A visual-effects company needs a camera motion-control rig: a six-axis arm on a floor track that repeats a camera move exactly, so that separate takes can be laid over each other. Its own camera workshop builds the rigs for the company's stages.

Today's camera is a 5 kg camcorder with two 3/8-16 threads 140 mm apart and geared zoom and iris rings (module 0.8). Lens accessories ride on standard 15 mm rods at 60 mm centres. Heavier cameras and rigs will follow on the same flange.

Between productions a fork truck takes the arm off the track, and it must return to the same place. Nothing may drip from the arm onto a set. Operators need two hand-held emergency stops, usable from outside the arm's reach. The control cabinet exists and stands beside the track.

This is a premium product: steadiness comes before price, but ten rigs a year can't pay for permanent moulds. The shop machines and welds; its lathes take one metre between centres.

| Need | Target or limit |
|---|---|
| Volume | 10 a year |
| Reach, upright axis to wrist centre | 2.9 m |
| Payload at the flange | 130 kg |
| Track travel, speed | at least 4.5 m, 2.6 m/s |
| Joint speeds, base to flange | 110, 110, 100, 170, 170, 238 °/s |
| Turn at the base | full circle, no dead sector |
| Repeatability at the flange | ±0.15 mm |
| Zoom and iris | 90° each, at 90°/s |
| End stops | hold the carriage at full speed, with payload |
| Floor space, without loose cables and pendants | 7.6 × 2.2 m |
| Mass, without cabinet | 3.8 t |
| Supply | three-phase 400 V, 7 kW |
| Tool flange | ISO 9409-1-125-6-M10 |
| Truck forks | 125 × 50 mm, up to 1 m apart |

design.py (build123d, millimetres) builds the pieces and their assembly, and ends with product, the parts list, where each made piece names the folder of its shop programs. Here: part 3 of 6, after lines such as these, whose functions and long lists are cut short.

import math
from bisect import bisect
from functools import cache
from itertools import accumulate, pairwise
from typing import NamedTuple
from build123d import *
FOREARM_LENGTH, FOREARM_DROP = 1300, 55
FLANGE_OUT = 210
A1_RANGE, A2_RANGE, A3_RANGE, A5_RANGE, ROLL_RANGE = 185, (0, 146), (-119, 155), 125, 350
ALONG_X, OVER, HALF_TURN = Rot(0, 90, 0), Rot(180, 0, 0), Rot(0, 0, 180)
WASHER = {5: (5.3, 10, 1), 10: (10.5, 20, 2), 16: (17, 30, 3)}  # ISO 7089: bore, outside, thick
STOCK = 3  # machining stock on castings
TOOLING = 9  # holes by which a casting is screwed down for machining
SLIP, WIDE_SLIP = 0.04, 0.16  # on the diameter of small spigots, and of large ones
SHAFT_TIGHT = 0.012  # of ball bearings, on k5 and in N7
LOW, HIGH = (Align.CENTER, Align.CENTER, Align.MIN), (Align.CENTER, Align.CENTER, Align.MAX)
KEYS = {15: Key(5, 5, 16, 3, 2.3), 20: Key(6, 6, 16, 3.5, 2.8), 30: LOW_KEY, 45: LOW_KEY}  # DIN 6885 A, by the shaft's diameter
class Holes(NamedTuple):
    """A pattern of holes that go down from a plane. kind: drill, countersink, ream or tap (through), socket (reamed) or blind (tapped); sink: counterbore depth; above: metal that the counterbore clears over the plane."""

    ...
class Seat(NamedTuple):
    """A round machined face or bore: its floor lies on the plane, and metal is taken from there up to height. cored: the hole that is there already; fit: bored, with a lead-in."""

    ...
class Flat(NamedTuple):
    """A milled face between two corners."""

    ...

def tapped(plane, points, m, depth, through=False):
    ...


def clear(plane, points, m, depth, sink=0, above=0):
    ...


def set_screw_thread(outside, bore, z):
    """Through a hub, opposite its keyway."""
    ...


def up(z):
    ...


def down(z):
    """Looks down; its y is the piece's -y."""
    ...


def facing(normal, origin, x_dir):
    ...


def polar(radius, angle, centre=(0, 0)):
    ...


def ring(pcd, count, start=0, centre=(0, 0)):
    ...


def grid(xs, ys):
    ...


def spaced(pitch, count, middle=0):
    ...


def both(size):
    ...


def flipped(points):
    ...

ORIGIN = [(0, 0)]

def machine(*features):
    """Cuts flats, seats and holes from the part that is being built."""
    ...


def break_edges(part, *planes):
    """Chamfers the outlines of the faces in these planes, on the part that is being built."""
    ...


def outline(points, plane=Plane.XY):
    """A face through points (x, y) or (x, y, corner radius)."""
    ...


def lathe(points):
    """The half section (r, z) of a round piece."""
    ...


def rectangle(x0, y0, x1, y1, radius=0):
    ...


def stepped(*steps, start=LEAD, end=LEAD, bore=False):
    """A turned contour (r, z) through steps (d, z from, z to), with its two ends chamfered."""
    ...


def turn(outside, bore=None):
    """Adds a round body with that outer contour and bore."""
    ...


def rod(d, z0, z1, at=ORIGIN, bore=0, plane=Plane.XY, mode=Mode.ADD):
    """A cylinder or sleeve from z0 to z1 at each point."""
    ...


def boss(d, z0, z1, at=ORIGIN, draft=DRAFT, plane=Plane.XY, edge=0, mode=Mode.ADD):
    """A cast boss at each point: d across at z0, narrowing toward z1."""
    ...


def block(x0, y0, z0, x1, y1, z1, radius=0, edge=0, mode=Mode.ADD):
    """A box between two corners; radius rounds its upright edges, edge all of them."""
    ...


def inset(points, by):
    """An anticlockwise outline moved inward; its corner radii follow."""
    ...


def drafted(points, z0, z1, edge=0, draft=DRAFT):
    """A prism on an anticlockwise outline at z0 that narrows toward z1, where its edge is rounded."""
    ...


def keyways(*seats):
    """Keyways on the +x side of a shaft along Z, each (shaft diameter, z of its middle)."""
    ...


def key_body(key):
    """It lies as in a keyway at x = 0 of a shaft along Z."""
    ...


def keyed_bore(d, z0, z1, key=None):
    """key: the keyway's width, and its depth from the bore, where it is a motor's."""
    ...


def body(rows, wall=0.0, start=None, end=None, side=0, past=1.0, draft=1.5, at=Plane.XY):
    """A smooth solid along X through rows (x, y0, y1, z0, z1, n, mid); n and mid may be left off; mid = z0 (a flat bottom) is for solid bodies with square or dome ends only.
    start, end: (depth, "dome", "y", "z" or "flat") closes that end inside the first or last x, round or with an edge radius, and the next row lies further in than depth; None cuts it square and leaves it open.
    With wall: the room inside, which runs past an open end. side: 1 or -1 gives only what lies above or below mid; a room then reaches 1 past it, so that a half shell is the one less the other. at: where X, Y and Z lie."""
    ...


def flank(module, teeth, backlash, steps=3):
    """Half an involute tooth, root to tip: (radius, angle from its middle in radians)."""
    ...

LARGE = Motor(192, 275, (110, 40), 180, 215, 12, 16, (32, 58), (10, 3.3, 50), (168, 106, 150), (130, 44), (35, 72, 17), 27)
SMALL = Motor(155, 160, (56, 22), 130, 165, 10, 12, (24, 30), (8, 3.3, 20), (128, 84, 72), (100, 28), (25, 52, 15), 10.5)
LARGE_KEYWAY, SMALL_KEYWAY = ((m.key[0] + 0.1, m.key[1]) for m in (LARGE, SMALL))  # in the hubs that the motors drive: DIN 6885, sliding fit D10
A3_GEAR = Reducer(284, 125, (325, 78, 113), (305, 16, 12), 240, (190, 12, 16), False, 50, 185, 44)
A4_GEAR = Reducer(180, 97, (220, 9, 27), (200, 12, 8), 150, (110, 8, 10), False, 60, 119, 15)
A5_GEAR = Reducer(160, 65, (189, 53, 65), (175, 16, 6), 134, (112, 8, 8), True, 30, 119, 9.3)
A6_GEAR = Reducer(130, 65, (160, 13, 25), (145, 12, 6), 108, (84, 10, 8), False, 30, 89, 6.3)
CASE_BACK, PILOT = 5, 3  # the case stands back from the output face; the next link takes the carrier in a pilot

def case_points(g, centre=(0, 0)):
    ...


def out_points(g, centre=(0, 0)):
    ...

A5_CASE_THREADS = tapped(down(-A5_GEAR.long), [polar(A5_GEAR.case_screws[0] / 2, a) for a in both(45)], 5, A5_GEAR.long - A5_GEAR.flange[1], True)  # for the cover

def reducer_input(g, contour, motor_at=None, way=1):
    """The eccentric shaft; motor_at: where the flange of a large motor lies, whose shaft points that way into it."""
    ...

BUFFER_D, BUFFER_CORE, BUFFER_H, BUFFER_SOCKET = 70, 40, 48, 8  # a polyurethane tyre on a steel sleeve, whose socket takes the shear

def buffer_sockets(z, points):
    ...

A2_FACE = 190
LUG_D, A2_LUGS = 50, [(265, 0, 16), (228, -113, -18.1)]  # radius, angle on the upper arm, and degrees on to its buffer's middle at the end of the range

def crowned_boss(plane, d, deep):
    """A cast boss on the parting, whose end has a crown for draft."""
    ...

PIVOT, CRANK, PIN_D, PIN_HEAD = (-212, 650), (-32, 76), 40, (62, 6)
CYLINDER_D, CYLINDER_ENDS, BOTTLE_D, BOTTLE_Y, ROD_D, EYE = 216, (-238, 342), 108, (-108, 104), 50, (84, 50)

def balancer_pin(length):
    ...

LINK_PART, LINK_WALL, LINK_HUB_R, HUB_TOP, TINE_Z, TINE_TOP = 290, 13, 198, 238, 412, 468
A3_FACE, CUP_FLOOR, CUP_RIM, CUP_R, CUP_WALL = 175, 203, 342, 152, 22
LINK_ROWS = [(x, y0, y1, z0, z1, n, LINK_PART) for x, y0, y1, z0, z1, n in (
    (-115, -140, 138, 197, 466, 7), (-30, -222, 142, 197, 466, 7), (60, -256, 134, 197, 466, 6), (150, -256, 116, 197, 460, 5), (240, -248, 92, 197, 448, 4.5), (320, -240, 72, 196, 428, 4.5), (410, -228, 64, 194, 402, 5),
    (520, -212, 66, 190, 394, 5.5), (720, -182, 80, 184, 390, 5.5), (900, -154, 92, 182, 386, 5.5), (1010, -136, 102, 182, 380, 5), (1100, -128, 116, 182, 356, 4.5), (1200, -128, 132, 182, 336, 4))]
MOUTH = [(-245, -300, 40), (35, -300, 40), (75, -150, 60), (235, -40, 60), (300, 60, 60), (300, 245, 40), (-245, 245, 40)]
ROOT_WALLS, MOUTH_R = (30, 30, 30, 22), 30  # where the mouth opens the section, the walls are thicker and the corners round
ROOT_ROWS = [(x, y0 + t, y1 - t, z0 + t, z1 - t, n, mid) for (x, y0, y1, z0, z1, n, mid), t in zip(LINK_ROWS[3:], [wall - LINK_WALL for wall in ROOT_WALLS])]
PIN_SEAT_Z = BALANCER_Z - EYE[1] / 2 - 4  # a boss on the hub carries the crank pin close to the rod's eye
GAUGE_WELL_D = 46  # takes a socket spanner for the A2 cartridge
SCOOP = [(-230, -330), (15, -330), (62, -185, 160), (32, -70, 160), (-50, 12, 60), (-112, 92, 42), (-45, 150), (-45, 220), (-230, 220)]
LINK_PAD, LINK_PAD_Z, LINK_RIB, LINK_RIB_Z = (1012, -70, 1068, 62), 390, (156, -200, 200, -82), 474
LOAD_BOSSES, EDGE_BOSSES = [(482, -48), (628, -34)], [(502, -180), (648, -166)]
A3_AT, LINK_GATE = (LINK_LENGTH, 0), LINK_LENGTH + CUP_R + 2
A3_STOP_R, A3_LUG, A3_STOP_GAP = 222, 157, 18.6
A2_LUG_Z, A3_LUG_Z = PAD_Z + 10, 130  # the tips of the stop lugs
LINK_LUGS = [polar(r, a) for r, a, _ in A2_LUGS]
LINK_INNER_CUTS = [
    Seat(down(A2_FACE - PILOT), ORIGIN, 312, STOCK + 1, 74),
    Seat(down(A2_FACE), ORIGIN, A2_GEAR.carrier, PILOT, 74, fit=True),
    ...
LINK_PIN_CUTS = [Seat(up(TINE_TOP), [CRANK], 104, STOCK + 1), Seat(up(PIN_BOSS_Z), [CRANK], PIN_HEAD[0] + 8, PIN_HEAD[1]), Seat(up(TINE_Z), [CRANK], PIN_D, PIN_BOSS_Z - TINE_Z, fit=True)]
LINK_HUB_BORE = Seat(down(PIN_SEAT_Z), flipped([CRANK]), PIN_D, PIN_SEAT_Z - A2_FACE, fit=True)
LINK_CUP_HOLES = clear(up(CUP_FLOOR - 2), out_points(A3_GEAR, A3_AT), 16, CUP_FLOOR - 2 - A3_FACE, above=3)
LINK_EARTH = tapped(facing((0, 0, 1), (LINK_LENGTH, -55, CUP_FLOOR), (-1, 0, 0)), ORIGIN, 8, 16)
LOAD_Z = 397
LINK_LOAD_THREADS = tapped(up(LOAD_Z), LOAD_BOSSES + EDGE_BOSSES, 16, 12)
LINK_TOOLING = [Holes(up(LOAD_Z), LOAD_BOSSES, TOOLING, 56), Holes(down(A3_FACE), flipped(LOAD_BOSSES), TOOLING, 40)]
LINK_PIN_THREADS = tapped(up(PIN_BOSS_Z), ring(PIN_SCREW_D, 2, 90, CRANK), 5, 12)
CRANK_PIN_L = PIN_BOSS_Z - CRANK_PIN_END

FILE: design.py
@cache
def link_skin():
    with BuildPart() as skin:
        add(body(LINK_ROWS))
        add(Solid.make_loft([outline(inset(SCOOP, by), up(z)).outer_wire() for by, z in ((0, TINE_Z - MOUTH_R), (-3, 500))], ruled=True), mode=Mode.SUBTRACT)
        boss(2 * LINK_HUB_R, HUB_TOP + 3, A2_FACE + 5, edge=8)
        boss(304, A2_FACE + 10, A2_FACE - PILOT - STOCK)
        boss(2 * CUP_R + 4, LINK_PART, A3_FACE + 5, [A3_AT], edge=10)
        boss(2 * CUP_R + 4, LINK_PART, CUP_RIM, [A3_AT], 2, edge=8)
        boss(268, A3_FACE + 10, A3_FACE - PILOT - STOCK, [A3_AT])
        boss(92, TINE_Z + 2, TINE_TOP + STOCK, [CRANK], 3, edge=4)
        boss(LUG_D + 2, 215, A2_LUG_Z, LINK_LUGS, edge=4)
        r, a, _ = A2_LUGS[1]
        add(drafted([polar(LINK_HUB_R - 12, a - 20), (*polar(r + 62, a), 27), polar(LINK_HUB_R - 12, a + 20)], HUB_TOP + 1, A2_FACE + 8))
        boss(LUG_D + 8, LINK_PART, A3_LUG_Z, [polar(A3_STOP_R, A3_LUG, A3_AT)], edge=4)
        boss(40, 380, LOAD_Z, LOAD_BOSSES, 8, edge=2)
        boss(46, 330, LOAD_Z, EDGE_BOSSES, 3, edge=3)
        add([drafted(rectangle(LINK_GATE - 12, -14, LINK_GATE, 14), LINK_PART, LINK_PART + z) for z in both(17)])  # where the gate is ground off
        add(drafted(rectangle(*LINK_RIB, 12), 430, LINK_RIB_Z, 5, 4))
        add(drafted(rectangle(*LINK_PAD, 12), 345, LINK_PAD_Z, 5, 4))
        add(gauge_pad(*A3_PAD))
    return skin.part


@cache
def link_core():
    with BuildPart() as core:
        add(body(ROOT_ROWS + LINK_ROWS[3 + len(ROOT_ROWS):-1] + [(1160, -128, 126, 182, 344, 4.2, LINK_PART)], LINK_WALL, end=(22, "flat")))
        rod(2 * CUP_R - 8, 150, 400, [A3_AT], mode=Mode.SUBTRACT)
        add([drafted(MOUTH, LINK_PART, z, MOUTH_R, 1.2) for z in (HUB_TOP, TINE_Z)])
        boss(EYE[0], HUB_TOP - 1, PIN_SEAT_Z, [CRANK], 5, edge=4, mode=Mode.SUBTRACT)
        block(20, -165, HUB_TOP + 24, 200, 30, TINE_Z - 4, edge=35)  # the harness passes the pillar between hub and tine
        block(1030, -55, 222, 1160, 55, 318, edge=24)
        rod(36, 345, 420, LOAD_BOSSES + EDGE_BOSSES, mode=Mode.SUBTRACT)
        boss(GAUGE_WELL_D, HUB_TOP, GAUGES["A2"].origin.Z, [A2_GAUGE_AT], 15, edge=4)
        r = CUP_R - CUP_WALL
        add(Solid.revolve(lathe([(0, 140), (25, 140), (27, A3_FACE - PILOT - STOCK), (27, CUP_FLOOR), (r - 4, CUP_FLOOR, 8), (r, CUP_RIM), (r - 1, CUP_RIM + 35), (0, CUP_RIM + 35)]), 360, Axis.Z).moved(Pos(*A3_AT)))
        boss(76, HUB_TOP + 5, 150)
        boss(64, 215, 150, [(860, -20)])
    return core.part


def make_upper_arm():
    with BuildPart() as link:
        add(link_skin())
        add(link_core(), mode=Mode.SUBTRACT)
        machine(*LINK_INNER_CUTS, LINK_HUB_BORE, *LINK_PIN_CUTS, LINK_PIN_THREADS, LINK_CUP_HOLES, LINK_EARTH, LINK_LOAD_THREADS, *LINK_TOOLING, A2_GAUGE_THREAD, A3_HOLDER_THREADS)
    return link.part


def make_crank_pin():
    return balancer_pin(CRANK_PIN_L)


# ---------------------------------------------------------------- forearm: A3 lies on the origin, and A4 runs along y = -FOREARM_DROP
ARM_REAR, ARM_NOSE, ARM_WALL, MOTOR_PLATE_T, MOTOR_PITCH = -265, 490, 11, 25, 160

ARM_ROWS = [(x, y0, y1, -w, w, n, 0) for x, y0, y1, w, n in (
    (ARM_REAR - STOCK, -306, 200, 110, 8), (-215, -290, 214, 110, 7), (-120, -252, 198, 110, 5), (0, -212, 158, 110, 4), (150, -176, 104, 112, 3), (270, -168, 76, 114, 2.4), (390, -168, 68, 114, 2.1), (ARM_NOSE + STOCK, -167, 57, 112, 2))]
ELBOW_R, ELBOW_RIM, A3_WALL_Z, A3_MOTOR_Z = 182, 118, 26, -116
A3_SEAT_Z = A3_FACE - A3_GEAR.flange[2]
A3_BUFFER_Z = 116
A3_BUFFERS = [polar(A3_STOP_R, A3_LUG + a) for a in (A3_RANGE[1] + A3_STOP_GAP, A3_RANGE[0] - A3_STOP_GAP)]
WEB_X, SPIGOT_D, SPIGOT_H = (-178, -155), 120, 6  # web
TUBE_BEARING = (45, 75, 16)
TUBE_SCREWS = ring(156, 8, 22.5)
PLATE_SCREWS, PLATE_DOWELS, DOWEL_D = grid(both(91), both(55)), grid(both(91), [0]), 8
SLIDE_SCREWS = [(x, at + y) for at in both(MOTOR_PITCH) for x, y in PLATE_SCREWS]
ARM_REAR_FACE = facing((-1, 0, 0), (ARM_REAR, -FOREARM_DROP, 0), (0, 0, 1))
ARM_NOSE_FACE = facing((1, 0, 0), (ARM_NOSE, -FOREARM_DROP, 0), (0, 0, -1))
ARM_NEAR_CUTS = [
    Seat(up(A3_SEAT_Z), ORIGIN, A3_GEAR.flange[0] + 4, STOCK + 1, A3_GEAR.body - 2 * STOCK),
    Seat(up(A3_SEAT_Z - 15), ORIGIN, A3_GEAR.body, 15, A3_GEAR.body - 2 * STOCK, fit=True),
    Seat(up(A3_BUFFER_Z), A3_BUFFERS, 68, STOCK + 1),
    buffer_sockets(A3_BUFFER_Z, A3_BUFFERS),
    tapped(up(A3_SEAT_Z), case_points(A3_GEAR), 12, 28),
    tapped(up(A3_BUFFER_Z - BUFFER_SOCKET), A3_BUFFERS, 16, 28),
]
ARM_FAR_CUTS = [Seat(down(A3_MOTOR_Z), ORIGIN, 276, STOCK + 1, LARGE.pilot - 2 * STOCK), Seat(down(A3_MOTOR_Z + 8), ORIGIN, LARGE.pilot, 8, LARGE.pilot - 2 * STOCK, fit=True), tapped(down(A3_MOTOR_Z), ring(LARGE.pcd, 4, 45), 12, 28, True)]
ARM_REAR_CUTS = [
    Flat(ARM_REAR_FACE, (-112, -254), (112, 260), 2 * STOCK),
    Seat(ARM_REAR_FACE.offset(ARM_REAR - WEB_X[0]), ORIGIN, TUBE_BEARING[1] + 13, 8, 66),
    Seat(ARM_REAR_FACE.offset(ARM_REAR - WEB_X[0] - TUBE_BEARING[2]), ORIGIN, TUBE_BEARING[1] + SLIP, TUBE_BEARING[2], 66, fit=True),
    tapped(ARM_REAR_FACE, PLATE_SCREWS + SLIDE_SCREWS, 10, 22),
    Holes(ARM_REAR_FACE, PLATE_DOWELS, DOWEL_D, 15, "socket"),
]
ARM_NOSE_CUTS = [Seat(ARM_NOSE_FACE, ORIGIN, 232, 2 * STOCK, 100), Seat(ARM_NOSE_FACE.offset(-SPIGOT_H - 1), ORIGIN, SPIGOT_D, SPIGOT_H + 1, 100, fit=True), tapped(ARM_NOSE_FACE, TUBE_SCREWS, 12, 24, True)]
CLAMP_SEAT = facing((0, 1, 0), (314, 104, 0), (1, 0, 0))  # holds the hose outside the sweep of the upper arm and its stop lug
ARM_CLAMP_THREAD = tapped(CLAMP_SEAT, ORIGIN, 8, 14)
ARM_LOAD_THREADS = [tapped(facing((0, 1, 0), (x, y, 0), (1, 0, 0)), ORIGIN, 12, 16) for x, y in ((-212, 231), (-100, 222))]  # for an added load
ARM_SIDE_BOSS, ARM_SIDE_BOSS_Z = (340, -60), 119
ARM_TOOLING = [Holes(up(A3_SEAT_Z + STOCK), ring(A3_GEAR.case_screws[0], 4, 45), TOOLING, 42), Holes(down(A3_MOTOR_Z), ring(A3_GEAR.case_screws[0], 4, 45), TOOLING, 52)]
ARM_EARTH = tapped(facing((0, 0, -1), (116, 0, A3_MOTOR_Z), (0, 1, 0)), ORIGIN, 8, 16)
PLUG_Z = -104  # rubber plugs shut the far wall's tooling holes
ON_A4 = facing((1, 0, 0), (0, -FOREARM_DROP, 0), (0, 0, -1))

# Through a window in the far wall, the motor belts are led onto their pulleys, and checked for tension and tracking.
WINDOW_X, WINDOW_HALF, WINDOW_Z, WINDOW_RIM, BELT_LID_T = (-236, -184), 170, -115, 20, 3
WINDOW = rectangle(WINDOW_X[0], -FOREARM_DROP - WINDOW_HALF, WINDOW_X[1], WINDOW_HALF - FOREARM_DROP, 12)
WINDOW_PAD = [(x, y, 12) for x, y, _ in inset(WINDOW, -WINDOW_RIM)]
WINDOW_FACE = Flat(down(WINDOW_Z), *flipped([WINDOW_PAD[3][:2], WINDOW_PAD[1][:2]]), STOCK + 1)
BELT_LID_HOLES = clear(down(-BELT_LID_T), grid((WINDOW_X[0] - WINDOW_RIM / 2, WINDOW_X[1] + WINDOW_RIM / 2), spaced(150, 3, FOREARM_DROP)), 5, BELT_LID_T)
WINDOW_THREADS = tapped(WINDOW_FACE.plane, BELT_LID_HOLES.points, 5, 11)


@cache
def arm_skin():
    with BuildPart() as skin:
        add(body(ARM_ROWS))
        boss(2 * ELBOW_R + 6, 0, ELBOW_RIM, edge=5)
        boss(2 * ELBOW_R + 6, 0, -104, edge=30)
        boss(268, -95, A3_MOTOR_Z - STOCK)
        boss(68, 0, A3_BUFFER_Z + STOCK, A3_BUFFERS)
        crowned_boss(CLAMP_SEAT, 36, 42)
        for thread in ARM_LOAD_THREADS:
            crowned_boss(thread.plane, 32, 42)
        boss(34, 106, ARM_SIDE_BOSS_Z, [ARM_SIDE_BOSS], 8, edge=2)
        add(drafted(WINDOW_PAD, -85, WINDOW_Z - STOCK))
    return skin.part


@cache
def arm_core():
    with BuildPart() as core:
        add(body(ARM_ROWS, ARM_WALL))
        block(ARM_REAR - 20, -400, -200, ARM_REAR + 27, 400, 200, mode=Mode.SUBTRACT)
        block(ARM_NOSE - 24, -400, -200, ARM_NOSE + 20, 400, 200, mode=Mode.SUBTRACT)
        rod(2 * ELBOW_R - 2, A3_WALL_Z, 200, mode=Mode.SUBTRACT)
        boss(2 * (ELBOW_R - ARM_WALL), A3_WALL_Z, A3_MOTOR_Z + 28, edge=22)
        rod(262, A3_MOTOR_Z + 28, -200, mode=Mode.SUBTRACT)
        rod(50, 60, 200, A3_BUFFERS, mode=Mode.SUBTRACT)
        block(WEB_X[0] - 2, -FOREARM_DROP - 62, -200, WEB_X[1], -FOREARM_DROP + 62, 200, mode=Mode.SUBTRACT)
        rod(66, WEB_X[0] - 5, WEB_X[1] + 5, plane=ON_A4)
        for z in both(73):  # the opening for the belts
            add(drafted(rectangle(ARM_REAR - 55, -FOREARM_DROP - 212, ARM_REAR + 32, -FOREARM_DROP + 212, 10), 0, z, 9))
        add(Solid.revolve(lathe([(0, ARM_NOSE - 40), (50, ARM_NOSE - 40), (50, ARM_NOSE + 55), (0, ARM_NOSE + 58)]), 360, Axis.Z).moved(ON_A4.location))
        r, pilot, well = A3_GEAR.body / 2 - STOCK, LARGE.pilot / 2 - STOCK, A3_GEAR.flange[0] / 2 + 5
        revolve(lathe([(0, 0), (r, 0), (r, A3_SEAT_Z + STOCK), (well, A3_SEAT_Z + STOCK, 2), (well, ELBOW_RIM), (well - 1, ELBOW_RIM + 35), (0, ELBOW_RIM + 35)]), Axis.Z)
        rod(2 * pilot, -70, A3_MOTOR_Z - STOCK)
        boss(2 * pilot, A3_MOTOR_Z - STOCK, A3_MOTOR_Z - 35)
        add(drafted(WINDOW, -60, WINDOW_Z - 35))
    return core.part


def make_forearm_housing():
    with BuildPart() as arm:
        add(arm_skin())
        add(arm_core(), mode=Mode.SUBTRACT)
        machine(*ARM_NEAR_CUTS, *ARM_FAR_CUTS, *ARM_REAR_CUTS, *ARM_NOSE_CUTS, ARM_CLAMP_THREAD, *ARM_LOAD_THREADS, ARM_EARTH, *ARM_TOOLING, A3_NOTCH, WINDOW_FACE, WINDOW_THREADS)
    return arm.part


BELT_LID_OUTLINE = inset(WINDOW_PAD, 1)


def make_belt_lid():
    with BuildPart() as lid:
        extrude(outline(BELT_LID_OUTLINE), -BELT_LID_T)
        machine(BELT_LID_HOLES)
    return lid.part


# The outer motors sit on slides in channels of the plate
PLATE_W, PLATE_L, SLIDE_W, SLIDE_L, SLIDE_T, TAKE_UP, UPSTAND = 216, 504, 212, 150, 19, 4, 9
PLATE_FLOOR, SLIDE_NOSE = MOTOR_PLATE_T - SLIDE_T, 68
MOTOR_PLATE_OUTLINE = rectangle(-PLATE_W / 2, -PLATE_L / 2, PLATE_W / 2, PLATE_L / 2, 8)
CHANNEL = (SMALL.square / 2 + 0.5, PLATE_L / 2 - UPSTAND)
PLATE_CHANNELS = [Flat(up(PLATE_FLOOR), (-PLATE_W / 2, y0), (PLATE_W / 2, y1), SLIDE_T) for y0, y1 in (CHANNEL, (-CHANNEL[1], -CHANNEL[0]))]
PULL_HOLES = [clear(facing((0, side, 0), (0, side * PLATE_L / 2, PLATE_FLOOR + SLIDE_T / 2), (1, 0, 0)), ORIGIN, 6, UPSTAND) for side in (1, -1)]
MOTOR_PLATE_CUTS = [
    Seat(up(0), ORIGIN, SMALL.pilot, MOTOR_PLATE_T, fit=True),
    Seat(up(0), grid([0], both(MOTOR_PITCH)), 100, PLATE_FLOOR),
    clear(up(MOTOR_PLATE_T), PLATE_SCREWS, 10, MOTOR_PLATE_T, 11),
    clear(up(PLATE_FLOOR), SLIDE_SCREWS, 10, PLATE_FLOOR),
    tapped(up(MOTOR_PLATE_T), ring(SMALL.pcd, 4, 45), 10, MOTOR_PLATE_T, True),
    Holes(up(MOTOR_PLATE_T), PLATE_DOWELS, DOWEL_D + 0.02, MOTOR_PLATE_T, "ream"),
]
SLIDE_OUTLINE = rectangle(-SLIDE_W / 2, -SLIDE_L / 2, SLIDE_W / 2, SLIDE_L / 2, 6)
SLIDE_PILOT, SLIDE_SLOTS = Seat(up(-4), ORIGIN, SMALL.pilot, 4, fit=True), clear(up(0), PLATE_SCREWS, 10, SLIDE_T)
SLIDE_THREADS = [tapped(up(0), ring(SMALL.pcd, 4, 45), 10, SLIDE_T, True), tapped(facing((0, 1, 0), (0, SLIDE_L / 2, -SLIDE_T / 2), (1, 0, 0)), ORIGIN, 6, 20)]


def make_motor_plate():
    with BuildPart() as part:
        extrude(outline(MOTOR_PLATE_OUTLINE), MOTOR_PLATE_T)
        machine(*PLATE_CHANNELS, *MOTOR_PLATE_CUTS, *PULL_HOLES)
        break_edges(part, down(0), up(MOTOR_PLATE_T))
    return part.part


def slide_slots():
    with BuildSketch(mode=Mode.PRIVATE) as slots:
        with Locations(*SLIDE_SLOTS.points):
            SlotCenterToCenter(2 * TAKE_UP, SLIDE_SLOTS.d, rotation=90)
    return slots.sketch


def slide_height(belt_z):
    """With its nose, which ends just behind the pulley and holds the stub's bearing there."""
    return belt_z - 1 - MOTOR_FACE


def slide_bore(belt_z):
    """It slips over the stub's bearing, whose outer ring is then bedded in line with the motor."""
    high = slide_height(belt_z)
    return Seat(up(-high), ORIGIN, NECK_BEARING[1] + SLIP, high - SLIDE_PILOT.height, fit=True)


def motor_slide(belt_z):
    """The motor lies on z = 0, and +y leads away from the belt's other pulley."""
    with BuildPart() as slide:
        extrude(outline(SLIDE_OUTLINE), -SLIDE_T)
        rod(SLIDE_NOSE, -slide_height(belt_z), 0)
        extrude(slide_slots(), -SLIDE_T, mode=Mode.SUBTRACT)
        machine(slide_bore(belt_z), SLIDE_PILOT, *SLIDE_THREADS)
    return slide.part


def make_a4_motor_slide():
    return motor_slide(A4_BELT_Z)


def make_a5_motor_slide():
    return motor_slide(A5_BELT_Z)


CLIP_BORE, CLIP_AT, CLIP_T = 46, (-52, 31), 44
CLIP_OUTLINE = [(-83, 0, 28), (18, 0), (18, 8), (-21, 8, 7), (-21, 62, 28), (-83, 62, 28)]
CLIP_HOLE = clear(up(8), ORIGIN, 8, 8)


def make_harness_clamp():
    """Its bore lies along y, beside its screw."""
    with BuildPart() as clamp:
        extrude(outline(CLIP_OUTLINE, Plane.XZ), CLIP_T / 2, both=True)
        rod(CLIP_BORE, -CLIP_T, CLIP_T, [CLIP_AT], plane=Plane.XZ, mode=Mode.SUBTRACT)
        machine(CLIP_HOLE)
    return clamp.part


# The extension and the wrist housing have Z along A4, and begin at their rear faces.
EXTENSION_L, EXTENSION_WALL, EXTENSION_FLANGE, BORE_D = 290, 10, 22, 100
HOUSING_AT, HOUSING_L, HOUSING_D = ARM_NOSE + EXTENSION_L, 150, 220
EXTENSION_SPIGOT = stepped((SPIGOT_D - WIDE_SLIP, -SPIGOT_H, 0), end=0)
EXTENSION_FRONT_CUTS = [
    Seat(up(EXTENSION_L), ORIGIN, 230, STOCK + 1, BORE_D),
    Seat(up(EXTENSION_L - SPIGOT_H - 1), ORIGIN, SPIGOT_D, SPIGOT_H + 1, BORE_D, fit=True),
    tapped(up(EXTENSION_L), ring(156, 8), 12, EXTENSION_FLANGE, True),
    Holes(up(EXTENSION_L), TUBE_SCREWS, 21, EXTENSION_FLANGE),  # for the screws of the rear flange
    clear(up(EXTENSION_FLANGE - 2), TUBE_SCREWS, 12, EXTENSION_FLANGE - 2, above=3),
]


@cache
def extension_skin():
    z0, z1 = -SPIGOT_H - STOCK, EXTENSION_L + STOCK
    with BuildPart() as skin:
        turn([(102, z0), (104, 0), (111, 9, 8), (100, EXTENSION_L - 36, 25), (HOUSING_D / 2, EXTENSION_L - 6, 6), (HOUSING_D / 2, z1)])
    return skin.part


@cache
def extension_core():
    r, z0, z1 = BORE_D / 2, EXTENSION_FLANGE, EXTENSION_L - EXTENSION_FLANGE
    with BuildPart() as core:
        revolve(lathe([(0, -62), (r, -60), (r, z0), (110 - EXTENSION_WALL, z0, 8), (101 - EXTENSION_WALL, z1, 2), (r, z1), (r, EXTENSION_L + 55), (0, EXTENSION_L + 57)]), Axis.Z)
    return core.part


def make_arm_extension():
    with BuildPart() as extension:
        add(extension_skin())
        add(extension_core(), mode=Mode.SUBTRACT)
        revolve(lathe([(0, -2 * SPIGOT_H), (0, -SPIGOT_H), *EXTENSION_SPIGOT, (HOUSING_D, 0), (HOUSING_D, -2 * SPIGOT_H)]), Axis.Z, mode=Mode.SUBTRACT)
        machine(*EXTENSION_FRONT_CUTS)
    return extension.part


HOUSING_OUTSIDE = stepped((SPIGOT_D - WIDE_SLIP, -SPIGOT_H, 0), (HOUSING_D, 0, HOUSING_L))
HOUSING_BORE = stepped((BORE_D, -SPIGOT_H, EXTENSION_FLANGE), (A4_GEAR.body, EXTENSION_FLANGE, HOUSING_L), bore=True)
HOUSING_HOLES = [clear(down(0), ring(156, 8), 12, EXTENSION_FLANGE), tapped(up(HOUSING_L), case_points(A4_GEAR), 8, 20)]


def make_wrist_housing():
    with BuildPart() as housing:
        turn(HOUSING_OUTSIDE, HOUSING_BORE)
        machine(*HOUSING_HOLES, A4_HOLDER_THREADS)
    return housing.part


# ---------------------------------------------------------------- wrist: its centre lies on the origin
A4_FACE = HOUSING_AT + HOUSING_L + A4_GEAR.flange[2]
FORK_REAR, CROSS_X, NOSE_X = A4_FACE - FOREARM_LENGTH, -231, -170
FORK_HALF, FORK_GAP, NECK_R, FORK_ROOM_R, FORK_WALL = 110, 86, 90, 66, 28
FORK_LEVELS = [(0, 92, 104.4), (56, 88.5, 103.2), (FORK_HALF + STOCK, 80, 102)]  # z, radius at the cross shafts, radius at A5
COVER_LEVELS = [(-STOCK, 80, 102), (22, 77, 99), (36, 70, 91), (43, 56, 76)]
COVER_H, COVER_WALL_T = 49, 5
GASKET_T, GASKET_GAP = 1.5, WASHER[5][2]  # a cover's screws tighten on washers that lie in its gasket
COVER_SCREWS = A5_CASE_THREADS.points + grid([CROSS_X / 2], both(83)) + [polar(72, 180 + a, (CROSS_X, 0)) for a in both(45)]
SIDE_HALF = FORK_LEVELS[0][2] + 1
CARTRIDGE_FIT, CARTRIDGE_NOSE, CARTRIDGE_FLANGE = 100, 60, (126, 7)
CARTRIDGE_SCREWS = ring(113, 4)
NECK_BEARING, HAND_BEARING, SHAFT_BEARING = (30, 55, 13), (60, 95, 18), (20, 42, 12)
CAP_SCREWS, CAP_D, CAP_T, A5_BUFFER_Y = ring(148, 4, 45), 164, 6, 50
A5_BUFFER = (25, 19, 6, 6)  # meets the hand half a degree past its range
PULLEY_TEETH, BELT_PITCH, BELT_W, PULLEY_W, PULLEY_Z, PULLEY_LEAD = 32, 8, 20, 26, 8, 3
PULLEY_R = PULLEY_TEETH * BELT_PITCH / (2 * math.pi)
PULLEY_TIP = PULLEY_R - 0.69
WRIST_BELT_L, IDLER_BEARING = 720, (30, 62, 23.8)
IDLER_MIDDLE, IDLER_THROW = 17, 8  # the idler lifts one span by 9 to 25, which suits a belt from 1.3 under its length to 3.3 over
IDLER_AT = (CROSS_X / 2, math.sqrt((WRIST_BELT_L - PULLEY_TEETH * BELT_PITCH + CROSS_X) ** 2 - CROSS_X**2) / 2)
IDLER_SETTING = math.degrees(math.asin((IDLER_AT[1] - IDLER_MIDDLE) / IDLER_THROW))
A5_FACE = A5_GEAR.long - FORK_HALF
FORK_FACE = facing((-1, 0, 0), (FORK_REAR, 0, 0), (0, 0, 1))
NOSE_FACE = facing((1, 0, 0), (NOSE_X, 0, 0), (0, 0, -1))
FORK_FLOOR = NOSE_FACE.offset(FORK_REAR + FORK_WALL - NOSE_X)


def fork_side(plane, bores, cover_screws):
    return [
        Flat(plane, (CROSS_X - 84, -SIDE_HALF), (SIDE_HALF, SIDE_HALF), STOCK + 1),
        Seat(plane.offset(-68), [(CROSS_X, 0)], CARTRIDGE_FIT, 68, CARTRIDGE_FIT - 2 * STOCK, fit=True),
        *bores,
        tapped(plane, [(CROSS_X + x, y) for x, y in CARTRIDGE_SCREWS] + [polar(-IDLER_THROW, IDLER_SETTING, IDLER_AT)], 6, 14),
        tapped(plane, cover_screws, 5, 12),
    ]


CHEEK = FORK_HALF - FORK_GAP
FORK_NEAR_CUTS = fork_side(up(FORK_HALF), [Seat(up(FORK_GAP), ORIGIN, CARTRIDGE_FIT, CHEEK, CARTRIDGE_FIT - 2 * STOCK, fit=True), tapped(up(FORK_HALF), CARTRIDGE_SCREWS, 6, 14)], COVER_SCREWS)
A5_SEAT_Z = A5_FACE - A5_GEAR.flange[1]
FORK_FAR_CUTS = fork_side(down(-FORK_HALF), [
    Seat(down(A5_SEAT_Z), ORIGIN, A5_GEAR.flange[0] + 1, FORK_HALF + A5_SEAT_Z, A5_GEAR.body - 2 * STOCK),
    Seat(down(-FORK_GAP), ORIGIN, A5_GEAR.body, -A5_SEAT_Z - FORK_GAP, A5_GEAR.body - 2 * STOCK, fit=True),
    tapped(down(A5_SEAT_Z), case_points(A5_GEAR), 6, -A5_SEAT_Z - FORK_GAP, True),
], COVER_SCREWS[2:])
NECK_CORED = 40
FORK_REAR_CUTS = [Seat(FORK_FACE.offset(PILOT), ORIGIN, 2 * NECK_R + 6, 2 * STOCK, NECK_CORED), Seat(FORK_FACE, ORIGIN, A4_GEAR.carrier, PILOT, NECK_CORED, fit=True)]
FORK_SCREW_HOLES = clear(FORK_FLOOR.offset(-2), out_points(A4_GEAR), 10, FORK_WALL - 2, above=3)

# The neck bearing holds the A5 tube and the A6 rod endwise: a retainer clamps its outer ring, and its inner ring lies between two circlips, the front one of which sets the pinion.
SHAFT_CLIP_T, SHAFT_CLIP_GROOVE = 1.5, (28.6, 1.6)  # DIN 471 30
NECK_FRONT = FORK_FLOOR.offset(-SHAFT_CLIP_T)
NECK_BACK = NECK_FRONT.offset(-NECK_BEARING[2])
NECK_SEAL, NECK_SEAL_SEAT = (30, 47, 7), 10  # DIN 3760
RETAINER_D, RETAINER_BORE, RETAINER_T, NIP = 86, 48, 4, 0.15
RETAINER_HOLES = clear(up(RETAINER_T), ring(72, 4, 45), 5, RETAINER_T)
FORK_NECK_SEATS = [
    Seat(NECK_FRONT.offset(-NIP), ORIGIN, RETAINER_D + 2, STOCK, NECK_CORED),
    Seat(NECK_BACK, ORIGIN, NECK_BEARING[1], NECK_BEARING[2] - NIP, NECK_CORED, fit=True),
    Seat(NECK_BACK.offset(-NECK_SEAL_SEAT), ORIGIN, NECK_SEAL[1], NECK_SEAL_SEAT, NECK_CORED, fit=True),
]
RETAINER_THREADS = tapped(FORK_NECK_SEATS[0].plane, RETAINER_HOLES.points, 5, 14)
FILLER_OUT, FILLER = 98, (8, 8, 12, 3)  # DIN 908 M8 x 1 is drawn with the coarse pitch: thread, long, collar, thick
FILLERS = [facing((0, side, 0), (CROSS_X + 20, side * FILLER_OUT, 0), (1, 0, 0)) for side in (1, -1)]  # the gear room's filler, which a vent shuts, and its drain
FORK_JIG_THREADS = [RETAINER_THREADS, tapped(NOSE_FACE, CAP_SCREWS, 5, 12), *[tapped(plane, ORIGIN, FILLER[0], FILLER_OUT - FORK_ROOM_R + 1, True) for plane in FILLERS]]


def fork_plan(z, rear, head):
    """The outline round a circle at the cross shafts and one at A5."""
    a = 90 + math.degrees(math.asin((head - rear) / -CROSS_X))
    p, q = polar(head, a), polar(rear, a, (CROSS_X, 0))
    at = lambda point, way=1: (point[0], way * point[1], z)
    return Wire([Edge.make_three_point_arc(at(p, -1), (head, 0, z), at(p)), Edge.make_line(at(p), at(q)), Edge.make_three_point_arc(at(q), (CROSS_X - rear, 0, z), at(q, -1)), Edge.make_line(at(q, -1), at(p, -1))])


@cache
def fork_skin():
    with BuildPart() as skin:
        add([Solid.make_loft([fork_plan(way * z, rear, head) for z, rear, head in FORK_LEVELS]) for way in (1, -1)])
        add(Solid.revolve(lathe([(0, FORK_REAR - PILOT - STOCK), (NECK_R, FORK_REAR - PILOT - STOCK), (NECK_R, CROSS_X - 25), (NECK_R - 20, CROSS_X), (0, CROSS_X)]), 360, Axis.Z).moved(ALONG_X))
        for plane in FILLERS:
            crowned_boss(plane, 26, 14)
        boss(22, 10 - NECK_R, A4_NOTCH.plane.origin.Z, A4_NOTCH.points, 3)
    return skin.part


@cache
def fork_core():
    with BuildPart() as core:
        for z in both(FORK_GAP):
            add(drafted(rectangle(NOSE_X - 5, -135, 135, 135), 0, z))
        block(NOSE_X - 10, -140, -FORK_GAP - 1, NOSE_X, 140, FORK_GAP + 1, mode=Mode.SUBTRACT)
        add(Solid.revolve(lathe([(0, FORK_REAR - 46), (NECK_CORED / 2, FORK_REAR - 45), (NECK_CORED / 2, FORK_REAR + FORK_WALL), (FORK_ROOM_R, FORK_REAR + FORK_WALL, 1.5), (FORK_ROOM_R, NOSE_X + 5), (0, NOSE_X + 5)]), 360, Axis.Z).moved(ALONG_X))
        for way, d in ((1, CARTRIDGE_FIT), (-1, A5_GEAR.body)):
            for size, at, z in ((CARTRIDGE_FIT, (CROSS_X, 0), 0), (d, (0, 0), FORK_GAP - 5)):
                rod(size - 2 * STOCK, way * z, way * (FORK_HALF + STOCK), [at])
                boss(size - 2 * STOCK, way * (FORK_HALF + STOCK), way * (FORK_HALF + 28), [at])
    return core.part


def make_wrist_fork():
    with BuildPart() as fork:
        add(fork_skin())
        add(fork_core(), mode=Mode.SUBTRACT)
        machine(*FORK_NEAR_CUTS, *FORK_FAR_CUTS, *FORK_REAR_CUTS, *FORK_NECK_SEATS, FORK_SCREW_HOLES, *FORK_JIG_THREADS, A4_NOTCH, A5_NOTCH)
    return fork.part


def make_bearing_retainer():
    with BuildPart() as retainer:
        rod(RETAINER_D, 0, RETAINER_T, bore=RETAINER_BORE)
        machine(RETAINER_HOLES)
    return retainer.part


def make_shaft_circlip():
    inner, band, lug, gap = SHAFT_CLIP_GROOVE[0] / 2, 3.5, 5, 4.2
    with BuildPart() as clip:
        with BuildSketch():
            with Locations((0, 0.2 * band)):
                Circle(inner + 0.8 * band)
            Rectangle(gap + 8, inner + lug, align=(Align.CENTER, Align.MAX))
            Circle(inner + lug, mode=Mode.INTERSECT)
            Circle(inner, mode=Mode.SUBTRACT)
            Rectangle(gap, inner + 2 * lug, align=(Align.CENTER, Align.MAX), mode=Mode.SUBTRACT)
            with Locations(*grid(both(gap / 2 + 2), [-inner - lug / 2])):
                Circle(1, mode=Mode.SUBTRACT)  # for the pliers
        extrude(amount=SHAFT_CLIP_T)
    return clip.part


def make_shaft_seal(size):
    """Its air side lies on z = 0, and its lip is drawn as it sits on the shaft; the garter spring is left out."""
    d, outside, wide = size
    case = [(0.93, 0), (1, 0.1), (1, 0.9), (0.93, 1), (0.76, 1), (0.72, 0.95), (0.72, 0.28)]
    lip = [(0.3, 0.28), (0.3, 0.95), (0.23, 0.95), (0, 0.72), (0.2, 0.28), (0.22, 0)]
    with BuildPart() as seal:
        revolve(lathe([(d / 2 + r * (outside - d) / 2, z * wide) for r, z in case] + [(d / 2 + r * wide, z * wide) for r, z in lip]), Axis.Z)
    return seal.part


COVER_FACE = Flat(down(0), (CROSS_X - 84, -SIDE_HALF), (SIDE_HALF, SIDE_HALF), STOCK + 1)
COVER_LUG, COVER_NICHES = 14, [Pos(x, y) * Rot(0, 0, a) for (x, y), a in zip(COVER_SCREWS, (*both(45), *both(90), 135, 225))]
COVER_SCREW_HOLES = clear(up(COVER_LUG), COVER_SCREWS, 5, COVER_LUG, above=STOCK)
COVER_CROWN = Seat(up(COVER_H), ORIGIN, 148, STOCK + 1)


@cache
def cover_skin():
    with BuildPart() as skin:
        add(Solid.make_loft([fork_plan(*level) for level in COVER_LEVELS]))
        boss(146, 38, COVER_H + STOCK, draft=20)
        add([drafted(rectangle(-8.5, -8.5, 40, 8.5, 7), COVER_H + 6, COVER_LUG + 1.5).moved(niche) for niche in COVER_NICHES], mode=Mode.SUBTRACT)
    return skin.part


@cache
def cover_core():
    with BuildPart() as core:
        add(Solid.make_loft([fork_plan(min(z, 36), rear - COVER_WALL_T - 1, head - COVER_WALL_T - 1) for z, rear, head in COVER_LEVELS[:2] + [(36, 67, 88)]]))
        for niche in COVER_NICHES:
            add([Solid.extrude(outline(rectangle(-r, -r, 40, r, r - 1), up(z0)), (0, 0, z1 - z0)).moved(niche) for r, z0, z1 in ((8.5, -STOCK, 10), (13, 10, COVER_H))], mode=Mode.SUBTRACT)
        add(Solid.make_loft([fork_plan(-STOCK, 74, 96), fork_plan(-25, 73, 95)], ruled=True))
        rod(110, 30, COVER_H - COVER_WALL_T - 2)
    return core.part


def make_wrist_cover():
    with BuildPart() as cover:
        add(cover_skin())
        add(cover_core(), mode=Mode.SUBTRACT)
        machine(COVER_FACE, COVER_CROWN, COVER_SCREW_HOLES)
    return cover.part


def make_cover_gasket():
    _, rear, head = COVER_LEVELS[0]
    with BuildPart() as gasket:
        extrude(Face(fork_plan(0, rear, head), [fork_plan(0, rear - 14, head - 8)]), GASKET_T, dir=(0, 0, 1))
        rod(16, 0, GASKET_T, COVER_SCREWS)
        rod(WASHER[5][1] + 0.4, 0, GASKET_T, COVER_SCREWS, mode=Mode.SUBTRACT)
    return gasket.part


CAP_HOLES = [clear(up(CAP_T), CAP_SCREWS, 5, CAP_T), tapped(up(CAP_T), grid([0], both(A5_BUFFER_Y)), A5_BUFFER[2], CAP_T, True)]


def make_nose_cap():
    """Bedded in sealant, it shuts the room of the bevel gears, which run in fluid grease, and carries the stops of A5."""
    with BuildPart() as cap:
        Cylinder(CAP_D / 2, CAP_T, align=LOW)
        machine(*CAP_HOLES)
    return cap.part


def make_drain_plug():
    m, long, collar, thick = FILLER
    with BuildPart() as plug:
        turn(stepped((m, -long, 0), (collar, 0, thick), start=0.6, end=0.3))
        extrude(outline(ring(4 / math.cos(math.pi / 6), 6), up(thick)), -4, mode=Mode.SUBTRACT)
    return plug.part


def make_filler_plug():
    """The membrane under its cap is left out."""
    m, long, collar, thick = FILLER
    with BuildPart() as plug:
        turn(stepped((m, -long, 0), (collar, 0, thick), start=0.6, end=0.3))
        extrude(outline(ring(10 / math.cos(math.pi / 6), 6), up(thick)), 5)
        rod(3, -long, thick + 4, mode=Mode.SUBTRACT)
        rod(2, -collar, collar, [(0, thick + 2)], plane=Plane.XZ, mode=Mode.SUBTRACT)
    return plug.part


# A cartridge carries one cross shaft; z = 0 lies on the fork's side.
CARTRIDGE_END, BEARING_Z, CLIP = -50, (-47, -10), (44.5, 1.75)
CARTRIDGE_OUTSIDE = stepped((CARTRIDGE_NOSE, CARTRIDGE_END, -CHEEK - 2), (68, -CHEEK - 2, -CHEEK), (CARTRIDGE_FIT - WIDE_SLIP, -CHEEK, 0), (CARTRIDGE_FLANGE[0], 0, CARTRIDGE_FLANGE[1]))
CARTRIDGE_BORE = stepped((36, CARTRIDGE_END, BEARING_Z[0]), (SHAFT_BEARING[1], BEARING_Z[0], CARTRIDGE_FLANGE[1]), bore=True)
CLIP_Z = BEARING_Z[1] + SHAFT_BEARING[2] + 0.05
CARTRIDGE_HOLES = clear(up(CARTRIDGE_FLANGE[1]), CARTRIDGE_SCREWS, 6, CARTRIDGE_FLANGE[1])
O_RING, O_RING_GROOVE, O_RING_Z = (94, 3), (95.2, 4), -12  # squeezed by a fifth
CARTRIDGE_SEAL, CARTRIDGE_SEAL_Z = (26, 42, 7), -26  # DIN 3760; it runs on the shaft's collar, and looks toward the gear


def make_bearing_cartridge():
    with BuildPart() as cartridge:
        turn(CARTRIDGE_OUTSIDE, CARTRIDGE_BORE)
        rod(CLIP[0], CLIP_Z, CLIP_Z + CLIP[1] + 0.1, mode=Mode.SUBTRACT)  # DIN 472 42
        rod(CARTRIDGE_FIT, *(O_RING_Z + z for z in both(O_RING_GROOVE[1] / 2)), bore=O_RING_GROOVE[0], mode=Mode.SUBTRACT)
        machine(CARTRIDGE_HOLES)
    return cartridge.part


def make_o_ring():
    bore, cord = O_RING
    with BuildPart() as seal:
        Torus((bore + cord) / 2, cord / 2)
    return seal.part


def make_circlip():
    with BuildPart() as clip:
        rod(CLIP[0], 0, CLIP[1], bore=35)
        block(0, -4, 0, 30, 4, CLIP[1], mode=Mode.SUBTRACT)
    return clip.part


class Bevel(NamedTuple):
    module: float
    teeth: int
    face: float
    bore: float
    hub: float
    back: float  # from the apex
    key: float


A5_PINION, A5_WHEEL, A6_BEVEL = Bevel(3, 30, 15, 30, 39, CROSS_X - FORK_FLOOR.origin.X, 68), Bevel(3, 30, 15, 20, 34, 59, 48), Bevel(2.5, 20, 10, 15, 27, 42, 31)


def make_bevel_gear(b):
    """A mitre gear with its apex on the origin. Its teeth stand a quarter pitch off the keyway, so that two such gears mesh; their spiral is drawn straight."""
    r, cone = b.module * b.teeth / 2, b.module * b.teeth / math.sqrt(2)
    toe, side = 1 - b.face / cone, flank(b.module, b.teeth * math.sqrt(2), 0.2, 2)
    side = [(side[0][0] - 0.5, side[0][1]), *side[1:]]
    on_heel = lambda rho, a: Vector(r, 0, r) + Vector(1, 0, -1) * ((rho * math.cos(a) - cone) / math.sqrt(2)) + Vector(0, rho * math.sin(a), 0)
    heel, root = [on_heel(rho, a) for rho, a in [(rho, -a) for rho, a in side] + side[::-1]], on_heel(cone - 1.25 * b.module, 0)
    tooth = Solid.make_loft([Wire.make_polygon([p * k for p in heel]) for k in (toe + 0.01, 0.99)], ruled=True)
    with BuildPart() as gear:
        revolve(lathe([(0, root.Z * toe), (root.X * toe, root.Z * toe), (root.X, root.Z), (root.X - 2, root.Z + 2), (b.hub / 2, root.Z + 2), (b.hub / 2, b.back), (0, b.back)]), Axis.Z)
        add([tooth.rotate(Axis.Z, 360 * (k + 0.25) / b.teeth) for k in range(b.teeth)])
        keyed_bore(b.bore + SLIP, 0, b.back)
    return gear.part


def cross_shaft(b):
    """Its contour and keyways, in the cartridge's frame."""
    start, shoulder, (d, _, wide) = round(b.module * b.teeth * 0.41) - FORK_HALF, b.back - FORK_HALF, SHAFT_BEARING
    steps = [(b.bore, start, shoulder), (d, shoulder, BEARING_Z[0] + wide)] if b.bore < d else [(d, start, BEARING_Z[0] + wide)]
    return stepped(*steps, (CARTRIDGE_SEAL[0], BEARING_Z[0] + wide, BEARING_Z[1]), (d, BEARING_Z[1], PULLEY_Z + PULLEY_W)), [(b.bore, b.key - FORK_HALF), (d, PULLEY_Z + PULLEY_W / 2)]


def keyed_shaft(contour, seats, bore=None):
    with BuildPart() as shaft:
        turn(contour, bore)
        keyways(*seats)
    return shaft.part


def make_a5_cross_shaft():
    return keyed_shaft(*cross_shaft(A5_WHEEL))


def make_a6_cross_shaft():
    return keyed_shaft(*cross_shaft(A6_BEVEL))


WHEEL_SPACER = (26, A5_WHEEL.bore + 0.1, FORK_HALF + BEARING_Z[0] - A5_WHEEL.back)  # sets the wheel's distance from the apex; the other gears lie on a shoulder, a circlip or a bearing


def make_wheel_spacer():
    outside, bore, thick = WHEEL_SPACER
    with BuildPart() as spacer:
        rod(outside, 0, thick, bore=bore)
    return spacer.part


def make_key(d):
    with BuildPart() as key:
        add(key_body(KEYS[d]))
    return key.part


def pulley_teeth():
    """HTD 8M; a groove lies on +x."""
    with BuildSketch(mode=Mode.PRIVATE) as teeth:
        Circle(PULLEY_TIP)
        with PolarLocations(PULLEY_TIP - 0.8, PULLEY_TEETH):
            Circle(2.75, mode=Mode.SUBTRACT)
    return teeth.sketch


def make_pulley(bore):
    """It has one flange, and a chamfer that leads its belt on; its mate is turned over. A groove lies over the keyway."""
    with BuildPart() as wheel:
        extrude(pulley_teeth(), PULLEY_W)
        revolve(lathe([(PULLEY_TIP + 1, PULLEY_W - PULLEY_LEAD - 0.5), (PULLEY_TIP + 1, PULLEY_W), (PULLEY_TIP - PULLEY_LEAD - 1, PULLEY_W)]), Axis.Z, mode=Mode.SUBTRACT)
        rod(2 * PULLEY_TIP + 7, 0, 1.5)
        keyed_bore(bore + SLIP, 0, PULLEY_W)
        machine(pulley_thread(bore))
    return wheel.part


def pulley_thread(bore):
    return set_screw_thread(2 * PULLEY_R, bore, PULLEY_W / 2)


IDLER_Z, IDLER_H = 9, 33
IDLER_HUB = stepped((38, 0, IDLER_Z), (IDLER_BEARING[0], IDLER_Z, IDLER_H))
IDLER_HOLES = [clear(up(IDLER_H), [(0, IDLER_THROW)], 6, IDLER_H, 13), Holes(up(IDLER_H), [(0, -8)], 4, 8)]  # the second for a pin spanner


def make_idler_hub():
    """Turned about its screw, it pushes its toothed pulley into a wrist belt."""
    with BuildPart() as hub:
        turn(IDLER_HUB)
        machine(*IDLER_HOLES)
    return hub.part


def make_idler_pulley():
    _, bore, wide = IDLER_BEARING
    with BuildPart() as wheel:
        extrude(pulley_teeth(), wide)
        machine(Seat(up(0), ORIGIN, bore, wide, fit=True))
    return wheel.part


MOTOR_BELT, WRIST_BELT = [(0, 0), (MOTOR_PITCH, 0)], [(CROSS_X, 0), (0, 0), IDLER_AT]  # their equal pulleys, anticlockwise


def belt_legs(centres):
    """For each span: the pulleys that it joins, the way that it faces, the belt's length up to its start and end, and the angle of the wrap after it."""
    ways = [math.degrees(math.atan2(b[1] - a[1], b[0] - a[0])) - 90 for a, b in pairwise(centres + centres[:2])]
    legs, run = [], 0
    for (a, b), (out, onward) in zip(pairwise(centres + centres[:1]), pairwise(ways)):
        legs.append((a, b, out, run, run + math.dist(a, b), (onward - out) % 360))
        run = legs[-1][4] + PULLEY_R * math.radians(legs[-1][5])
    return legs

def belt_turns(centres):
    """How far each pulley after the first is turned, so that its grooves take the belt's teeth."""
    return [(out + math.degrees(-end % BELT_PITCH / PULLEY_R)) % (360 / PULLEY_TEETH) for _, _, out, _, end, _ in belt_legs(centres)[:-1]]


def make_belt(centres):
    """HTD 8M."""
    land, legs, teeth = PULLEY_TIP + 0.01, belt_legs(centres), []
    for a, b, out, start, end, wrap in legs:
        for s in range(BELT_PITCH * math.ceil(start / BELT_PITCH), math.ceil(end + PULLEY_R * math.radians(wrap)), BELT_PITCH):
            teeth.append(polar(land - 0.8, out + math.degrees(max(s - end, 0) / PULLEY_R), polar(min(s, end) - start, out + 90, a)))
    with BuildPart() as loop:
        with BuildSketch(up((PULLEY_W - BELT_W) / 2)):
            for r, mode in ((land + 2.5, Mode.ADD), (land, Mode.SUBTRACT)):
                with BuildLine():
                    for a, b, out, _, _, wrap in legs:
                        Line(polar(r, out, a), polar(r, out, b))
                        CenterArc(b, r, out, wrap)
                make_face(mode=mode)
            with Locations(*teeth):
                Circle(2.5)
        extrude(amount=BELT_W)
    return loop.part


def make_bearing_ring(size, outer, tight=SHAFT_TIGHT):
    """The inner ring carries the row of balls, simplified to a band. tight: of each ring on its seat."""
    d, big, wide = size
    middle, balls = d + (big - d) * 0.4, d + (big - d) * 0.75
    with BuildPart() as part:
        if outer:
            rod(big + tight, 0, wide, bore=middle + 0.06)
            rod(balls + 0.06, wide / 4 - 0.03, wide * 3 / 4 + 0.03, mode=Mode.SUBTRACT)
        else:
            rod(middle, 0, wide, bore=d - tight)
            rod(balls, wide / 4, wide * 3 / 4, bore=d + 1)
    return part.part


def make_needle_bearing(size):
    with BuildPart() as part:
        rod(size[1] + 0.02, 0, size[2], bore=size[0] + 0.04)
    return part.part


# The three shafts, the motors' stubs and the coupling lie along Z in the forearm's frame, measured from the elbow.
MOTOR_FACE, APEX = ARM_REAR - MOTOR_PLATE_T, FOREARM_LENGTH + CROSS_X
A5_BELT_Z, A4_BELT_Z = -236, -208
OUTER_NEEDLES, INNER_NEEDLES = (30, 37, 12), (15, 22, 12)
A4_TUBE = (45, 36.2, A4_BELT_Z, A4_FACE - A4_GEAR.long + 40)  # outside, bore, from, to
THRUST_BEARING = (15.1, 28, 4)  # AXK 1528 between two washers; one at each end of the A5 tube holds the A6 rod
GRIP_RING = (22, 1.5)  # outside, thick; it needs no groove, and is pushed up to the rear thrust bearing to set the rod's end float
A5_TUBE = (30, 20.6, A5_BELT_Z, APEX - A6_BEVEL.back - THRUST_BEARING[2] - SLIP)
A6_ROD, ROD_SQUARE = (15, 0, -257, APEX - 20), (11, 14.5)
THRUST_Z = (A5_TUBE[2] - THRUST_BEARING[2] - SLIP, A5_TUBE[3] + SLIP)
A4_TUBE_KEYS = [(45, A4_BELT_Z + PULLEY_W / 2), (45, A4_TUBE[3] - 24)]
A5_TUBE_KEYS = [(30, A5_BELT_Z + PULLEY_W / 2), (30, APEX - A5_PINION.key)]
A6_ROD_KEYS = [(15, APEX - A6_BEVEL.key)]
STUB_D, STUB_FROM, STUB_BORE_TO = 38, MOTOR_FACE + 5, MOTOR_FACE + SMALL.shaft[1] + 2
STUB_BORE = Seat(down(STUB_BORE_TO), ORIGIN, SMALL.shaft[0], STUB_BORE_TO - STUB_FROM, fit=True)
STUB_THREAD, STUB_KEYWAY_TO = set_screw_thread(STUB_D, SMALL.shaft[0], MOTOR_FACE + 17), STUB_BORE_TO - 4
COUPLING = stepped((STUB_D, STUB_FROM, A6_ROD[2] + ROD_SQUARE[1] - 1.5))  # the rod's square floats in it
COUPLING_MOUTH = 19  # a cone that leads the square in
NEEDLES_SUNK, NEEDLES_RELIEF = 140, 0.1
TUBE_REAMED = 280  # both ends of the A5 tube's bore
STEADY_BEARING, STEADY_PLAY = (15, 21, 4), 0.03  # bedded in the reamed bores, and sliding on the ground rod, they keep it from whirling
STEADY_Z = (A5_TUBE[2] + TUBE_REAMED - STEADY_BEARING[2] - 2, A5_TUBE[3] - TUBE_REAMED + 2)
ROD_SEAL, ROD_SEAL_Z = (15, 22, 3), A5_TUBE[3] - INNER_NEEDLES[2] - 4  # on the floor of the needles' ground seat; they run in the gears' grease
SHAFT_CLIPS_Z = (FOREARM_LENGTH + NECK_BACK.origin.X - SHAFT_CLIP_T, FOREARM_LENGTH + NECK_FRONT.origin.X)
TUBE_GROOVES = [(z - play, z - play + SHAFT_CLIP_GROOVE[1]) for z, play in zip(SHAFT_CLIPS_Z, (0.05, 0.1))]  # the front clip lies on its groove's front flank


def make_a4_tube():
    (d, bore, z0, z1), (_, seat, wide) = A4_TUBE, OUTER_NEEDLES
    sunk = z1 - NEEDLES_SUNK
    return keyed_shaft([(d / 2, z0), (d / 2, z1)], A4_TUBE_KEYS, stepped((seat, z0, z0 + wide), (bore, z0 + wide, sunk), (seat, sunk, sunk + wide), (seat + NEEDLES_RELIEF, sunk + wide, z1), start=0, end=0))


def make_a5_tube():
    d, bore, z0, z1 = A5_TUBE
    with BuildPart() as tube:
        rod(d, z0, z1, bore=bore)
        for start in (z0, z1 - TUBE_REAMED):
            rod(STEADY_BEARING[1], start, start + TUBE_REAMED, mode=Mode.SUBTRACT)
        rod(INNER_NEEDLES[1], ROD_SEAL_Z, z1, mode=Mode.SUBTRACT)
        for groove in TUBE_GROOVES:
            rod(d + 1, *groove, bore=SHAFT_CLIP_GROOVE[0], mode=Mode.SUBTRACT)
        keyways(*A5_TUBE_KEYS)
    return tube.part


def make_a6_rod():
    (d, _, z0, z1), (square, long) = A6_ROD, ROD_SQUARE
    with BuildPart() as shaft:
        rod(d, z0, z1)
        with PolarLocations(square / 2 + 5, 4), Locations((0, 0, z0)):
            Box(10, d, long, align=LOW, mode=Mode.SUBTRACT)
        keyways(*A6_ROD_KEYS)
    return shaft.part


def make_thrust_bearing():
    """Cage and washers are drawn in one."""
    bore, outside, thick = THRUST_BEARING
    with BuildPart() as bearing:
        rod(outside, 0, thick, bore=bore)
    return bearing.part


def make_grip_ring():
    """It lies behind z = 0; its lugs are left out."""
    outside, thick = GRIP_RING
    with BuildPart() as clip:
        rod(outside, -thick, 0, bore=A6_ROD[0] - SLIP)
        block(0, -1.5, -thick, outside, 1.5, 0, mode=Mode.SUBTRACT)
    return clip.part


def motor_socket():
    machine(STUB_BORE, STUB_THREAD)
    keyed_bore(STUB_BORE.d, STUB_FROM, STUB_KEYWAY_TO, SMALL_KEYWAY)


def stub(belt_z):
    journal, _, wide = NECK_BEARING
    return stepped((STUB_D, STUB_FROM, belt_z - wide - 1), (journal, belt_z - wide - 1, belt_z), (20, belt_z, belt_z + PULLEY_W)), [(20, belt_z + PULLEY_W / 2)]


def motor_stub(belt_z):
    with BuildPart() as shaft:
        add(keyed_shaft(*stub(belt_z)))
        motor_socket()
    return shaft.part


def make_a4_motor_stub():
    return motor_stub(A4_BELT_Z)


def make_a5_motor_stub():
    return motor_stub(A5_BELT_Z)


def make_a6_coupling():
    half, end = ROD_SQUARE[0] / 2 + 0.04, COUPLING[-1][1]
    with BuildPart() as coupling:
        turn(COUPLING)
        motor_socket()
        block(-half, -half, STUB_FROM, half, half, A5_BELT_Z, mode=Mode.SUBTRACT)
        revolve(lathe([(0, end), (0, end - COUPLING_MOUTH / 2), (COUPLING_MOUTH / 2, end)]), Axis.Z, mode=Mode.SUBTRACT)
    return coupling.part


def make_a4_input():
    g = A4_GEAR
    with BuildPart() as shaft:
        add(reducer_input(g, stepped((g.shaft, -g.long, -2))))
        rod(38, -g.long, 0, mode=Mode.SUBTRACT)
        keyed_bore(A4_TUBE[0] + SLIP, -g.long, A4_TUBE[3] - A4_FACE + 1)
        boss(A4_TUBE[0] + 8, -g.long, 7 - g.long, draft=30, mode=Mode.SUBTRACT)  # leads the tube in
    return shaft.part


def make_a5_input():
    g = A5_GEAR
    with BuildPart() as shaft:
        add(reducer_input(g, stepped((20, -g.long - PULLEY_Z - PULLEY_W, -g.long - PULLEY_Z), (g.shaft, -g.long - PULLEY_Z, -3))))
        keyways((20, -g.long - PULLEY_Z - PULLEY_W / 2))
    return shaft.part


TOOL_FLANGE_T, HAND_BEARING_X = 25, 46
A6_FACE = FLANGE_OUT - TOOL_FLANGE_T


def make_a6_input():
    g, wide = A6_GEAR, NECK_BEARING[2]
    with BuildPart() as shaft:
        add(reducer_input(g, stepped((A6_BEVEL.bore, 20 - A6_FACE, A6_BEVEL.back - A6_FACE), (g.shaft, A6_BEVEL.back - A6_FACE, HAND_BEARING_X + wide - A6_FACE), (36, HAND_BEARING_X + wide - A6_FACE, HAND_BEARING_X + wide + 5 - A6_FACE), (g.shaft, HAND_BEARING_X + wide + 5 - A6_FACE, -3))))
        keyways((A6_BEVEL.bore, A6_BEVEL.key - A6_FACE))
    return shaft.part


# Swing housing, in the hand's frame. Its mitre gears run in 80 g of gear grease, which the sealed bearings and the cartridge's shaft seal keep in.
HAND_R, HAND_BARREL_R, HAND_NEAR, HAND_WELL_R, HAND_STEP = 83, 75, FORK_GAP - 2, 83, 92
HAND_FRONT = A6_FACE - A6_GEAR.flange[2]
HAND_FACE = facing((1, 0, 0), (HAND_FRONT, 0, 0), (0, 0, -1))
HAND_NEAR_CUTS = [Seat(up(HAND_NEAR), ORIGIN, 156, STOCK + 1, 84), Seat(up(HAND_NEAR - HAND_BEARING[2]), ORIGIN, HAND_BEARING[1], HAND_BEARING[2], 84, fit=True)]
HAND_FAR_CUTS = [Seat(down(A5_FACE), ORIGIN, A5_GEAR.carrier, PILOT + 1), tapped(down(A5_FACE), out_points(A5_GEAR), 8, 16)]
HAND_FRONT_CUTS = [
    Seat(HAND_FACE, ORIGIN, 2 * HAND_R + 6, 2 * STOCK, A6_GEAR.body - 2 * STOCK),
    Seat(HAND_FACE.offset(-42), ORIGIN, A6_GEAR.body, 42, A6_GEAR.body - 2 * STOCK, fit=True),
    Seat(HAND_FACE.offset(40 - HAND_FRONT), ORIGIN, NECK_BEARING[1], HAND_STEP - 40, NECK_BEARING[1] - 2 * STOCK, fit=True),
    tapped(HAND_FACE, case_points(A6_GEAR), 6, 16),
]
HAND_ROOM_R, HAND_FILLER_OUT = 42, 80
HAND_FILLERS = [facing((0, side, 0), (0, side * HAND_FILLER_OUT, 0), (1, 0, 0)) for side in (-1, 1)]  # filler, which a vent shuts, and drain
